Panel builders mount three motor breakers side by side on a rail and feed them from one supply. Wiring the breakers together with loose links is slow and lets phases get crossed. They need a three-phase comb busbar: one rigid, insulated link that joins like phases of all three breakers. It goes in with one push, with the terminal screws only loosened. It then stays live in a closed cabinet at up to 40 °C, pollution degree 3. It is removed only when dead, with a screwdriver. It must show its ratings and a stock barcode.

We make switchgear accessories. We have a toolroom, moulding, pressing, machining, assembly and electrical test. Outside suppliers do plating, extrusion, die casting, springs, fasteners, cable and printing.

| Need | Target or limit |
|---|---|
| Volume | 200,000 a year |
| Duty | 690 V, 63 A per phase in total, 50 Hz, continuous |
| Temperature rise | at most 60 K |
| Between phases (IEC 60947) | 6 kV impulse; 5.5 mm in air, 11 mm over surfaces |
| Fault | 50 kA prospective behind a 63 A limiting fuse; 7 kA peak let through |
| Terminals | M4 screw clamps for 1 to 2.5 mm strip; poles 13.7 mm apart, order L1-L2-L3; breakers 45 ± 0.2 mm apart |
| Terminal mouths | 9.5 mm wide, 16 mm deep, open 4.5 mm forward of the contact plane; screw axis 10 mm inside the breaker's face |
| Contact faces | in one plane within 0.3 mm |
| Room | 135 mm long; 20 mm out from the breakers' faces; 12 mm before and 0.5 mm behind the contact plane |
| Mass | at most 70 g, as it hangs on the terminals |
| Safety | IP20 when fitted; plastics UL 94 V-0 |
| Factory cost | at most €2.00 |

---

**Three phases in 12.5 mm of depth**

The room settles most of this. I have 12.5 mm from front to back, 20 mm out from the breakers, and 135 mm of length. Three conductors must run past each other in that space, and each must come up at three terminals. The worst current case is 63 A entering at one end and leaving at the other, so I size the whole length for 63 A.

Each phase is a spine with three branches. If I stack the spines one above another in a single plane, the bar is thin. But three 7 mm spines with two 1.2 mm gaps take 3 × 7 + 2 × 1.2 = 23.4 mm before any wall, and I have 20. So the spines stand on edge, one behind another, at 2.7 mm pitch. The pack is 2 × 2.7 + 1.5 = 6.9 mm deep.

That leaves 1.2 mm between copper faces, which must be solid insulation. An open shell with a cover would need 5.5 mm of air in each gap: 3 × 1.5 + 2 × 5.5 = 15.5 mm, too deep already. Its joint would also cut through every place where a branch comes out. I mould the housing round the conductors instead.

**Copper**

I choose 1.5 mm strip, with a spine of 7 × 1.5 = 10.5 mm² and necks of 5 × 1.5 = 7.5 mm². With 1 mm strip, the same spine section would be 10.5 mm high and push the bar from 17.7 to 21.2 mm out. With 2 mm strip and the same outline, the mass rises to about 74 g. Both break a limit.

Taking each branch as about 22 mm of neck, the loss is 3 × 63² × 2.13×10⁻⁵ Ω·mm × (90/10.5 + 2 × 22/7.5)/mm = 3.7 W with the copper hot. I estimate a rise of about 40 K, which a test must confirm.

Each phase is one stamping, so there is no joint inside to heat up, and the die sets the 45 mm fork pitch. The copper is half-hard ETP, left bare. Tin plating would keep the forks brighter, but I leave it out to save cost on 600,000 conductors a year.

**Forks that find nine screws at once**

The screws stay in, so the ends are open forks. The slot is 4.6 mm wide, which gives an M4 screw 0.3 mm each side and covers the ±0.2 mm between breakers. Its mouth is rounded at 0.9 mm to lead the screw in. The slot's bottom lies 7.3 mm beyond the housing's boss tops, and the screw's near side is 8 mm inside the breaker. The bosses' flat tops reach 4.75 mm forward of the contact plane, just past the 4.5 mm mouths, so they land on the breakers first, with 0.7 mm to spare.

Prongs of 1.9 mm make a fork 8.4 mm wide. Three of those at 13.7 mm leave 5.3 mm of air, which is too little. I thin the outer forks' prong on the side facing the middle one to 1.3 mm, and the gap becomes 5.9 mm. Those two forks are 7.8 mm wide and have 4.8 mm² of copper beside the slot. That is the tightest section, but it is short and clamped to the terminal.

**Getting the branches over each other**

The forks' rear faces lie flush with the housing's rear, because only 0.5 mm is free behind the contact plane. Even the rear spine can't lie in that plane, since it needs a wall behind it. So L1 steps back 1.8 mm, L2 4.5 mm and L3 7.2 mm. The branches of L2 and L3 pass at least 3.2 mm above the spines they cross.

All nine necks then leave the housing on the same 25° slant, straight from below the boss tops to above the tongues that back them. The mould can shut on identical flat faces. Bends have an inside radius of 1.5 mm, equal to the thickness.

**Keeping 1.2 mm of insulation where it belongs**

Three loose combs in a mould would be held only at their necks, and the melt could push the spines together. I add a carrier: a floor with two unbroken barriers, 1.1 mm thick at the foot and about 1.0 mm at the spines' top. At 6 kV that is about 6 kV/mm, against roughly 25 for the resin. Six 45° ramps meet the spines' cut lower corners and centre them lengthwise.

The barriers rise 2.5 mm above the spines and end in narrow ridges, which the housing's melt should fuse with. For that reason both mouldings are PA6-GF30 V0, which also means one resin to buy.

In a fault, neighbouring spines push apart with 2×10⁻⁷ × 7000² × 45/2.7 = 163 N per span. Spread over 45 × 7 mm, that is 0.52 MPa. On a 1.6 mm side wall held at roof and foot, the bending stress is 0.52 × 7²/12 × 6/1.6² = 5 MPa, which is low against roughly 50 MPa for this resin when hot and damp. Near the foot, that wall is the carrier's lip and the housing together. If they don't fuse there, the stress is about 10 MPa, still low.

**Bosses for the surface path**

With a flat top, the path from neck to neck would be 13.7 − 5 = 8.7 mm, short of 11. I raise an 8.2 mm wide boss round each neck, 2.2 mm above the bar. The path now goes down one boss and up the next, about 12.5 mm after draft and rounding. The same bosses stand in front of the terminal mouths and leave about 0.7 mm open on each side, too little for a finger.

**Making and assembling it**

Cutting the conductors by laser and bending them needs eight bend strokes per bar even with three branches bent together, or 1.6 million a year. A progressive die does it all in the strip. About 70% of the strip becomes trimmings, which go back to the mill.

The carrier is injection moulded with 0.5° draft. For the housing, the pack stands on four cores, which leave four shallow pockets in the underside. The carrier is waisted above the three gates so that the melt can rise past it. A slide forms the flat rear and shuts on the necks; the front and ends have 0.5° draft and the bosses 2°.

L1 goes into the carrier's rear channel first, then L2, then L3, because each reaches over the ones behind. The pack is loaded dry and warm, and the housing is moulded. Every bar is tested for continuity and at 1.9 kV between phases and to the outside. Two die-cut polyester labels finish it: the barcode on the front and round one end, the ratings on the rear.

**Check against the brief**

- **Volume:** suited to 200,000 a year, with one die-stamped family and two moulds.
- **Duty:** not shown yet. For 63 A, the rise, about 40 K against 60, is to be tested; 690 V depends on the insulation inside, below.
- **Insulation:** 5.9 mm in air and about 12.5 mm over surfaces, both met on the outside. Inside, both needs are missed until cut bars show that the ridges fuse all along, as an open joint is too short over surfaces and also too short in air beside the branches' roots. The 6 kV impulse is to be tested.
- **Fault:** the wall stress is low; the fault itself is to be tested.
- **Terminals and mouths:** sizes met as drawn. Forks are at most 8.4 mm wide against 9.5, 1.5 mm thick against 1 to 2.5, and reach 14.3 mm in against 16. The slots' 0.3 mm less the breakers' 0.2 mm leaves 0.1 mm for errors in fork position, which must be measured on moulded bars. A small bead before each L1 neck stands furthest forward in the mouths, at 3.9 mm against 4.5. The bosses bear on only a 0.25 mm strip in front of the mouths, so seating in one push is to be tested on real breakers.
- **Contact plane:** drawn in one plane; 0.3 mm is to be measured on moulded bars.
- **Room:** met. 134 mm long (limit 135), 17.7 mm out (20), 10.5 mm before the contact plane (12) and 0.1 mm behind it (0.5), over the label.
- **Mass:** met. My volumes give about 38 g of copper and 25 g of resin. The specification says their sum, 63 g, and I hold that against the 70 g limit until bars are weighed.
- **Safety:** the resin is V-0. IP20 is met only when fitted; off the breakers, the forks are bare.
- **Markings:** open. The labels' print isn't in the model yet, and the ratings are hidden once the bar is fitted. The buyer must be asked whether they have to be read then; if so, that label must move to the front, beside the barcode, and be cut from 13 to 10.5 mm high, as the flat there is only 11.5 mm high.
- **Cost:** not costed, so €2.00 isn't shown. Copper less returned trimmings, resin, labels, machine time and testing must be added up before release. Bare copper, one strip thickness, one resin and no fasteners serve it.

The weak spot is the ridge joint, which nobody can see. Where it doesn't fuse, the path along it is only about 5.5 mm from spine to spine, and less beside a branch's root. The voltage test on every bar is essential, but at 1.9 kV it can't find this fault, as 5.5 mm of air holds 6 kV. Before release, the ridges and the moulding heat must be developed until bars cut open along both barriers, new and after damp heat, show an unbroken weld. Bars from each batch must be cut thereafter. The model doesn't have this development yet: it still shows the narrow ridges as first drawn. Cover over the highest cranks is also thin, about 0.9 mm, so the cut bars must show that it fills completely. Nothing latches the bar, so it depends on tight screws, and the bare forks, hidden once fitted, need a look for darkening whenever the bar is off.

design.py (build123d, millimetres) builds the pieces and their assembly, and ends with product, the parts list, where each made piece names the folder of its shop programs. Its other words: joins: how the copies of a body hold; order: each copy with the way it comes from, and how far; set: formed after fitting; yearly: how many are made in a year; spec: the ratings, loads, sizes and flows of such a product; tools: tool points with their payload.

FILE: design.py
"""Three-phase fork comb busbar, 63 A, 690 V, for three motor breakers."""
from math import cos, radians, tan

from build123d import *


# Terminals of motor breakers 45 wide; their clamp screws are taken as M4
DEVICE_PITCH, POLE_PITCH = 45, 13.7
DEVICE_X = (-DEVICE_PITCH, 0, DEVICE_PITCH)
SPAN_X = (-DEVICE_PITCH / 2, DEVICE_PITCH / 2)
POLE_X = {"L1": -POLE_PITCH, "L2": 0, "L3": POLE_PITCH}
FORK_X = [device + pole for device in DEVICE_X for pole in POLE_X.values()]

# Housing
LENGTH, DEPTH, HEIGHT = 134, 10.5, 15.5
DRAFT, BOSS_DRAFT = 0.5, 2
CORNER_R, EDGE_R = 1, 0.4
SEAM_Z, SEAM_STEP, LINE, REAR_LINE_PITCH = 4, 0.1, 0.2, 10
BOSS_W, BOSS_FRONT_Z, BOSS_TOP_Z, CREST_Y = 8.2, 16.4, 17.7, 0.5
RIB_Y, RIB_ROOT, RIB_TOP, RIB_H = 3.3, 1.6, 1.1, 1.7
RIB_X, RIB_L = [(i - 1.5) * DEVICE_PITCH for i in range(4)], DEVICE_PITCH - 2 * POLE_PITCH
BEAD = 0.5
TONGUE_Z = 19.4  # ends in a land, not in a feather edge
POCKET_L, POCKET_W, POCKET_R, POCKET_Y, POCKET_DRAFT = 17, 8, 0.6, 0.25, 5
END_POCKET_L, END_POCKET_X = 6, 62.5
NOTCH_L, NOTCH_Y, NOTCH_ANGLE = 7.5, 0.3, 20
POCKET_Z, NOTCH_Z = 3, 3.8  # shallow, so that the spines run straight over them
GATE_X, GATE_D, DIMPLE_D = (-51.5, 5.5, 51.5), 1.4, 3

# Conductors
COPPER, NECK_W, SLOT_W, SLOT_DEPTH = 1.5, 5, 4.6, 7
PRONG, SLIM_PRONG, FORK_R = 1.9, 1.3, 0.6
MOUTH_R, TIP_R = 0.9, 0.3  # the slot's flared mouth leads the screw in
SHOULDER_Z, SHOULDER_H, TIP_Z = 22.8, 1.6, 32
FORK_Y, OFFSET_Z, OFFSET_ANGLE, BEND_R = 4.5, 20.6, 25, 1.5
PRONGS = {"L1": (PRONG, SLIM_PRONG), "L2": (PRONG, PRONG), "L3": (SLIM_PRONG, PRONG)}  # slim toward the next phase
SPINE_L, SPINE_H, SPINE_Z, SPINE_PITCH = 2 * DEVICE_PITCH + NECK_W, 7, 4.8, 2.7  # 10.5 mm2
SPINE_Y = {"L1": SPINE_PITCH, "L2": 0, "L3": -SPINE_PITCH}
KNEE_Z, CRANK_ANGLE = {"L2": 16.7, "L3": 16.2}, {"L2": 53, "L3": 82}  # over the spines behind

# Carrier
CARRIER_L, CARRIER_W, WAIST_L, WAIST_W = 130, 8.6, 18, 6
PACK_W, LIP_H, LEAD_IN, STOP_H = 2 * SPINE_PITCH + COPPER, 3, 0.7, 2
BARRIER_T, BARRIER_Z, RIDGE_H, RIDGE_ANGLE = 1.1, 13.8, 0.5, 35

# Labels
LABEL_T, LABEL_R, LABEL_X = 0.1, 1.2, 23
BARCODE_H, BARCODE_Z = 10.5, 9.5
RATING_SIZE, RATING_Z = (42, 13), 8.3

SLOPE = tan(radians(DRAFT))
SEAM = Plane.XY.offset(SEAM_Z)
FRONT_FACE = Plane((0, SEAM_STEP - DEPTH / 2, SEAM_Z), x_dir=(1, 0, 0), z_dir=(0, -1, SLOPE))
REAR_FACE = Plane((0, DEPTH / 2, 0), x_dir=(-1, 0, 0), z_dir=(0, 1, 0))
UPRIGHT = (Align.CENTER, Align.MIN)


def neck(z, side=0):
    """(y, z) on the slanted neck's middle; side -1 gives its front face."""
    lean = radians(OFFSET_ANGLE)
    return FORK_Y - (OFFSET_Z - z) * tan(lean) + side * COPPER / 2 / cos(lean), z


def branch_path(phase):
    """(y, z) corners of a conductor's middle line, from the spine's foot to the fork's tip."""
    y = SPINE_Y[phase]
    knee = [neck(KNEE_Z[phase])] if phase in KNEE_Z else []
    upper = knee + [neck(OFFSET_Z), (FORK_Y, TIP_Z)]
    drop = (upper[0][0] - y) / tan(radians(CRANK_ANGLE.get(phase, OFFSET_ANGLE)))
    return [(y, SPINE_Z), (y, upper[0][1] - drop)] + upper


def fork_side(prong):
    """(x, z) corners of one side of a branch, from the spine up to the tip."""
    edge = SLOT_W / 2 + prong
    return [(NECK_W / 2, SPINE_Z + SPINE_H), (NECK_W / 2, SHOULDER_Z), (edge, SHOULDER_Z + SHOULDER_H), (edge, TIP_Z)]


def across(places):
    """Cross-section planes at the given x."""
    return [Plane.YZ.offset(x) for x in places]


def channels():
    """The three spines' middle planes."""
    return [Plane((x, SPINE_Y[phase], 0), x_dir=(1, 0, 0), z_dir=(0, -1, 0)) for phase, x in POLE_X.items()]


def outline(phase):
    """A conductor from the front; the spine's lower corners carry no current and are cut off."""
    left, right = PRONGS[phase]
    with BuildSketch() as face:
        with Locations((0, SPINE_Z)):
            Rectangle(SPINE_L, SPINE_H, align=UPRIGHT)
        chamfer(face.vertices().group_by(Axis.Y)[0], NECK_W)
        with Locations([(x, 0) for x in DEVICE_X]):
            Polygon(*fork_side(right), *[(-x, z) for x, z in reversed(fork_side(left))], align=None)
        fillet(face.vertices().filter_by_position(Axis.Y, SPINE_Z + SPINE_H - FORK_R, TIP_Z - FORK_R), FORK_R)
        fillet(face.vertices().group_by(Axis.Y)[-1], TIP_R)
        with Locations([(x, TIP_Z) for x in DEVICE_X]):
            SlotOverall(2 * SLOT_DEPTH, SLOT_W, rotation=90, mode=Mode.SUBTRACT)
        tips = face.vertices().group_by(Axis.Y)[-1].sort_by(Axis.X)
        fillet(tips[1::4] + tips[2::4], MOUTH_R)
    return face.sketch


def conductor(phase):
    """A spine on edge with three cranked, forked branches; x = 0 at the middle fork."""
    with BuildPart() as comb:
        with BuildSketch(Plane.XZ):
            add(outline(phase))
        extrude(amount=DEPTH, both=True)
        with BuildSketch(Plane.YZ):
            with BuildLine():
                FilletPolyline(*branch_path(phase), radius=BEND_R + COPPER / 2)
            trace(line_width=COPPER)
        extrude(amount=LENGTH / 2, both=True, mode=Mode.INTERSECT)
    return comb.part


def make_conductor_l1():
    return conductor("L1")


def make_conductor_l2():
    return conductor("L2")


def make_conductor_l3():
    return conductor("L3")


def pockets():
    """Four pockets in the underside. Their cores bear the carrier in the mould and centre it by the notches."""
    with BuildPart() as cores:
        with BuildSketch(), Locations((0, POCKET_Y)):
            with GridLocations(DEVICE_PITCH, 0, 2, 1):
                RectangleRounded(POCKET_L, POCKET_W, POCKET_R)
            with GridLocations(2 * END_POCKET_X, 0, 2, 1):
                RectangleRounded(END_POCKET_L, POCKET_W, POCKET_R)
        extrude(amount=NOTCH_Z, taper=POCKET_DRAFT)
        with BuildPart(mode=Mode.INTERSECT):
            Box(LENGTH, DEPTH, 2 * POCKET_Z)
            with BuildSketch(Plane.XY.offset(POCKET_Z)), Locations([(x, NOTCH_Y - DEPTH / 4) for x in RIB_X]):
                Trapezoid(NOTCH_L + DEPTH / tan(radians(NOTCH_ANGLE)), DEPTH / 2, NOTCH_ANGLE)
            extrude(amount=NOTCH_Z - POCKET_Z, taper=POCKET_DRAFT)
    return cores.part


def make_carrier():
    """Three channels that part the spines while the housing is moulded round them."""
    with BuildPart() as carrier:
        # Floor with bevelled lips for the outer spines; the housing's melt rises past its three waists
        with BuildSketch(Plane.XY.offset(POCKET_Z)) as plan:
            Rectangle(CARRIER_L, CARRIER_W)
            with GridLocations(DEVICE_PITCH, CARRIER_W, 3, 2):
                Rectangle(WAIST_L, CARRIER_W - WAIST_W, mode=Mode.SUBTRACT)
            fillet(plan.vertices(), EDGE_R)
        extrude(amount=SPINE_Z + LIP_H - POCKET_Z, taper=DRAFT)
        with BuildSketch(Plane.YZ), Locations((0, SPINE_Z)):
            Rectangle(PACK_W, LIP_H, align=UPRIGHT)
            with Locations((0, LIP_H - LEAD_IN)):
                Trapezoid(CARRIER_W, LEAD_IN, 180 - RIDGE_ANGLE, align=UPRIGHT)
        extrude(amount=LENGTH / 2, both=True, mode=Mode.SUBTRACT)
        # Two unbroken phase barriers, 2.5 higher than the spines; their sharp ridges lead these in and fuse with the housing
        with BuildSketch(Plane.XY.offset(SPINE_Z)), GridLocations(0, SPINE_PITCH, 1, 2):
            Rectangle(CARRIER_L - 2 * EDGE_R, BARRIER_T)
        extrude(amount=BARRIER_Z - SPINE_Z, taper=DRAFT)
        extrude(carrier.faces().group_by(Axis.Z)[-1], amount=RIDGE_H, taper=RIDGE_ANGLE)
        # Ramps centre each spine by its cut corners
        with BuildSketch(*channels()), Locations((0, SPINE_Z)), GridLocations(SPINE_L - NECK_W, 0, 2, 1):
            Trapezoid(NECK_W, STOP_H, 45, align=UPRIGHT)
        extrude(amount=SPINE_PITCH / 2, both=True)
        add(pockets(), mode=Mode.SUBTRACT)
    return carrier.part


def insert():
    """The conductors in their carrier; the melt doesn't enter the play beside the barriers."""
    with BuildPart() as pack:
        with BuildSketch(*channels()):
            add(outline("L2"))
        extrude(amount=SPINE_PITCH / 2, both=True)
        Box(LENGTH, 2 * SPINE_PITCH, 2 * BARRIER_Z, mode=Mode.INTERSECT)
        add(make_carrier())
        add([Pos(x, 0) * conductor(phase) for phase, x in POLE_X.items()])
    return pack.part


def drafted(inset, height):
    """The housing's plan, drawn from the seam with draft on the front and ends; the rear is flat."""
    with BuildPart() as block:
        with BuildSketch(SEAM), Locations((0, inset - DEPTH / 2)):
            Rectangle(LENGTH - 2 * inset, 2 * DEPTH, align=UPRIGHT)
        extrude(amount=height, taper=DRAFT)
        split(bisect_by=REAR_FACE, keep=Keep.BOTTOM)
        fillet(block.edges().group_by(Axis.Z)[1], CORNER_R)
    return block.part


def case():
    """The housing's outside: a bar with nine ramped bosses."""
    with BuildPart() as bar:
        with BuildSketch(Plane.XY.offset(HEIGHT)), Locations([(x, 0) for x in FORK_X]):
            Rectangle(BOSS_W, 2 * DEPTH)
        extrude(amount=BOSS_TOP_Z - HEIGHT, taper=BOSS_DRAFT)
        with BuildSketch(Plane.YZ):
            Polygon((-DEPTH / 2, HEIGHT), (DEPTH / 2, HEIGHT), (DEPTH / 2, BOSS_TOP_Z),
                    (CREST_Y, BOSS_TOP_Z), (-DEPTH / 2, BOSS_FRONT_Z), align=None)
        extrude(amount=LENGTH / 2, both=True, mode=Mode.INTERSECT)
        fillet([e for e in bar.edges().filter_by(Axis.X, reverse=True) if e.bounding_box().min.Z > HEIGHT + EDGE_R], EDGE_R)
        Box(LENGTH, DEPTH, HEIGHT, align=(Align.CENTER, *UPRIGHT))
        # Rear ribs between the devices and at the ends
        with BuildSketch(*across(RIB_X)), Locations((RIB_Y, HEIGHT)):
            Polygon((-RIB_H * tan(radians(BOSS_DRAFT)), 0), (RIB_ROOT, 0), (RIB_TOP, RIB_H), (0, RIB_H), align=None)
        extrude(amount=RIB_L / 2, both=True)
        add(drafted(SEAM_STEP, HEIGHT), mode=Mode.INTERSECT)
        # The foot stands a little proud below the mould's parting line
        mirror(drafted(0, SEAM_Z), about=SEAM)
        fillet(bar.edges().group_by(Axis.Z)[0], EDGE_R)
        # Tongues back the necks, and beads lie before those of L1
        with BuildSketch(*across(FORK_X)):
            Polygon(neck(BOSS_TOP_Z), (DEPTH / 2, BOSS_TOP_Z), (DEPTH / 2, TONGUE_Z), neck(TONGUE_Z), align=None)
        with BuildSketch(*across(x + POLE_X["L1"] for x in DEVICE_X)), Locations(neck(BOSS_TOP_Z, -1)):
            Polygon((-2 * BEAD, 0), (BEAD, 0), (BEAD, BEAD), (-BEAD, BEAD), align=None)
        extrude(amount=NECK_W / 2, both=True)
        # Fine lines between the device widths and beside the necks
        with BuildSketch(FRONT_FACE), GridLocations(DEVICE_PITCH, 0, 2, 1):
            Rectangle(LINE, HEIGHT, align=UPRIGHT)
        with BuildSketch(REAR_FACE), Locations([(x, EDGE_R) for x in SPAN_X]), GridLocations(REAR_LINE_PITCH, 0, 2, 1):
            Rectangle(LINE, HEIGHT - EDGE_R, align=UPRIGHT)
        with BuildSketch(Plane.XY.offset(BOSS_TOP_Z)):
            with Locations([(x, CREST_Y) for x in FORK_X]), GridLocations(NECK_W + LINE, 0, 2, 1):
                Rectangle(LINE, RIB_Y)
        extrude(amount=-LINE / 2, mode=Mode.SUBTRACT)
        # Pockets and gate dimples in the underside
        add(pockets(), mode=Mode.SUBTRACT)
        with BuildSketch(), Locations([(x, 0) for x in GATE_X]):
            Circle(DIMPLE_D / 2)
            Circle(GATE_D / 2, mode=Mode.SUBTRACT)
        extrude(amount=LINE, mode=Mode.SUBTRACT)
    return bar.part


def make_housing():
    """Moulded in one shot round carrier and conductors: it fills the crossings and closes on every neck."""
    with BuildPart() as housing:
        add(case())
        add(insert(), mode=Mode.SUBTRACT)
    return housing.part


def make_barcode_label():
    """Runs from the front round the right end, up to the rating label."""
    with BuildPart() as film:
        add(drafted(SEAM_STEP, HEIGHT))
        offset(amount=LABEL_T, openings=film.faces().filter_by(Plane.XY))
        with BuildSketch(Plane.XZ), Locations((LABEL_X + LENGTH / 2, BARCODE_Z)):
            RectangleRounded(LENGTH, BARCODE_H, LABEL_R)
        extrude(amount=DEPTH, both=True, mode=Mode.INTERSECT)
        Box(2 * (LABEL_X + RATING_SIZE[0]), DEPTH, HEIGHT, align=(*UPRIGHT, Align.MIN), mode=Mode.SUBTRACT)
    return film.part


def make_rating_label():
    with BuildPart() as film:
        with BuildSketch():
            RectangleRounded(*RATING_SIZE, LABEL_R)
        extrude(amount=LABEL_T)
    return film.part


if __name__ == "__main__":
    assembly = Compound(children=[
        Location() * make_carrier(),  # Carrier-1
        Location() * make_housing(),  # Housing-1
        Location((POLE_X["L1"], 0, 0)) * make_conductor_l1(),  # Conductor L1-1
        Location((POLE_X["L2"], 0, 0)) * make_conductor_l2(),  # Conductor L2-1
        Location((POLE_X["L3"], 0, 0)) * make_conductor_l3(),  # Conductor L3-1
        Location() * make_barcode_label(),  # Barcode label-1
        Location(REAR_FACE) * Pos(-LABEL_X - RATING_SIZE[0] / 2, RATING_Z) * make_rating_label(),  # Rating label-1
    ])

product = {
    "name": "Three-phase fork comb busbar, 63 A",
    "yearly": 200000,
    "pieces": {
        "Carrier": {"folder": "carrier", "material": "PA6-GF30 V0", "finish": "#55575b plastic"},
        "Housing": {"folder": "housing", "material": "PA6-GF30 V0", "finish": "#55575b plastic"},
        # Bare half-hard strip
        "Conductor L1": {"folder": "conductor_l1", "material": "copper ETP", "finish": "copper"},
        "Conductor L2": {"folder": "conductor_l2", "material": "copper ETP", "finish": "copper"},
        "Conductor L3": {"folder": "conductor_l3", "material": "copper ETP", "finish": "copper"},
        "Barcode label": {"folder": "barcode_label", "material": "polyester film", "finish": "white plastic", "set": True},
        "Rating label": {"folder": "rating_label", "material": "polyester film", "finish": "white plastic"},
    },
    "joins": [
        ["Housing-1", "Carrier-1", "overmould"],
        *[["Housing-1", f"Conductor {p}-1", "overmould"] for p in POLE_X],
        ["Barcode label-1", "Housing-1", "glue"],  # self-adhesive
        ["Rating label-1", "Housing-1", "glue"],  # self-adhesive
    ],
    "order": [
        {"put": ["Carrier-1"]},
        *[{"put": [f"Conductor {p}-1"], "from": [0, 0, 1], "travel": 35} for p in POLE_X],  # rear channel first
        {"put": ["Housing-1"], "from": [0, 0, -1], "travel": 25},  # moulded on; each bar is then tested at 1.9 kV, phase to phase and to the outside
        {"put": ["Barcode label-1"], "from": [0, -1, 0], "travel": 10},  # stuck on flat, then wiped round the end
        {"put": ["Rating label-1"], "from": [0, 1, 0], "travel": 10},
    ],
    "spec": {
        "size": [LENGTH, DEPTH, TIP_Z],
        "grams": 63,
        "volts": 690, "amps": 63, "hz": 50, "watts_lost": 3.7, "cooling": "AN",
        "ip": 20,  # only once fitted, when the breakers cover the forks
        "bil_kv": 6, "ka": 50,
        "mates": [[f"Conductor {p}-1", "comb fork", [x, FORK_Y, BOSS_TOP_Z], [0, 0, 1]] for p, x in POLE_X.items()],
        "swap": {"pull": [0, 0, -1], "grip": "Housing-1", "release": "terminal screws", "live": False, "tools": True},
    },
}
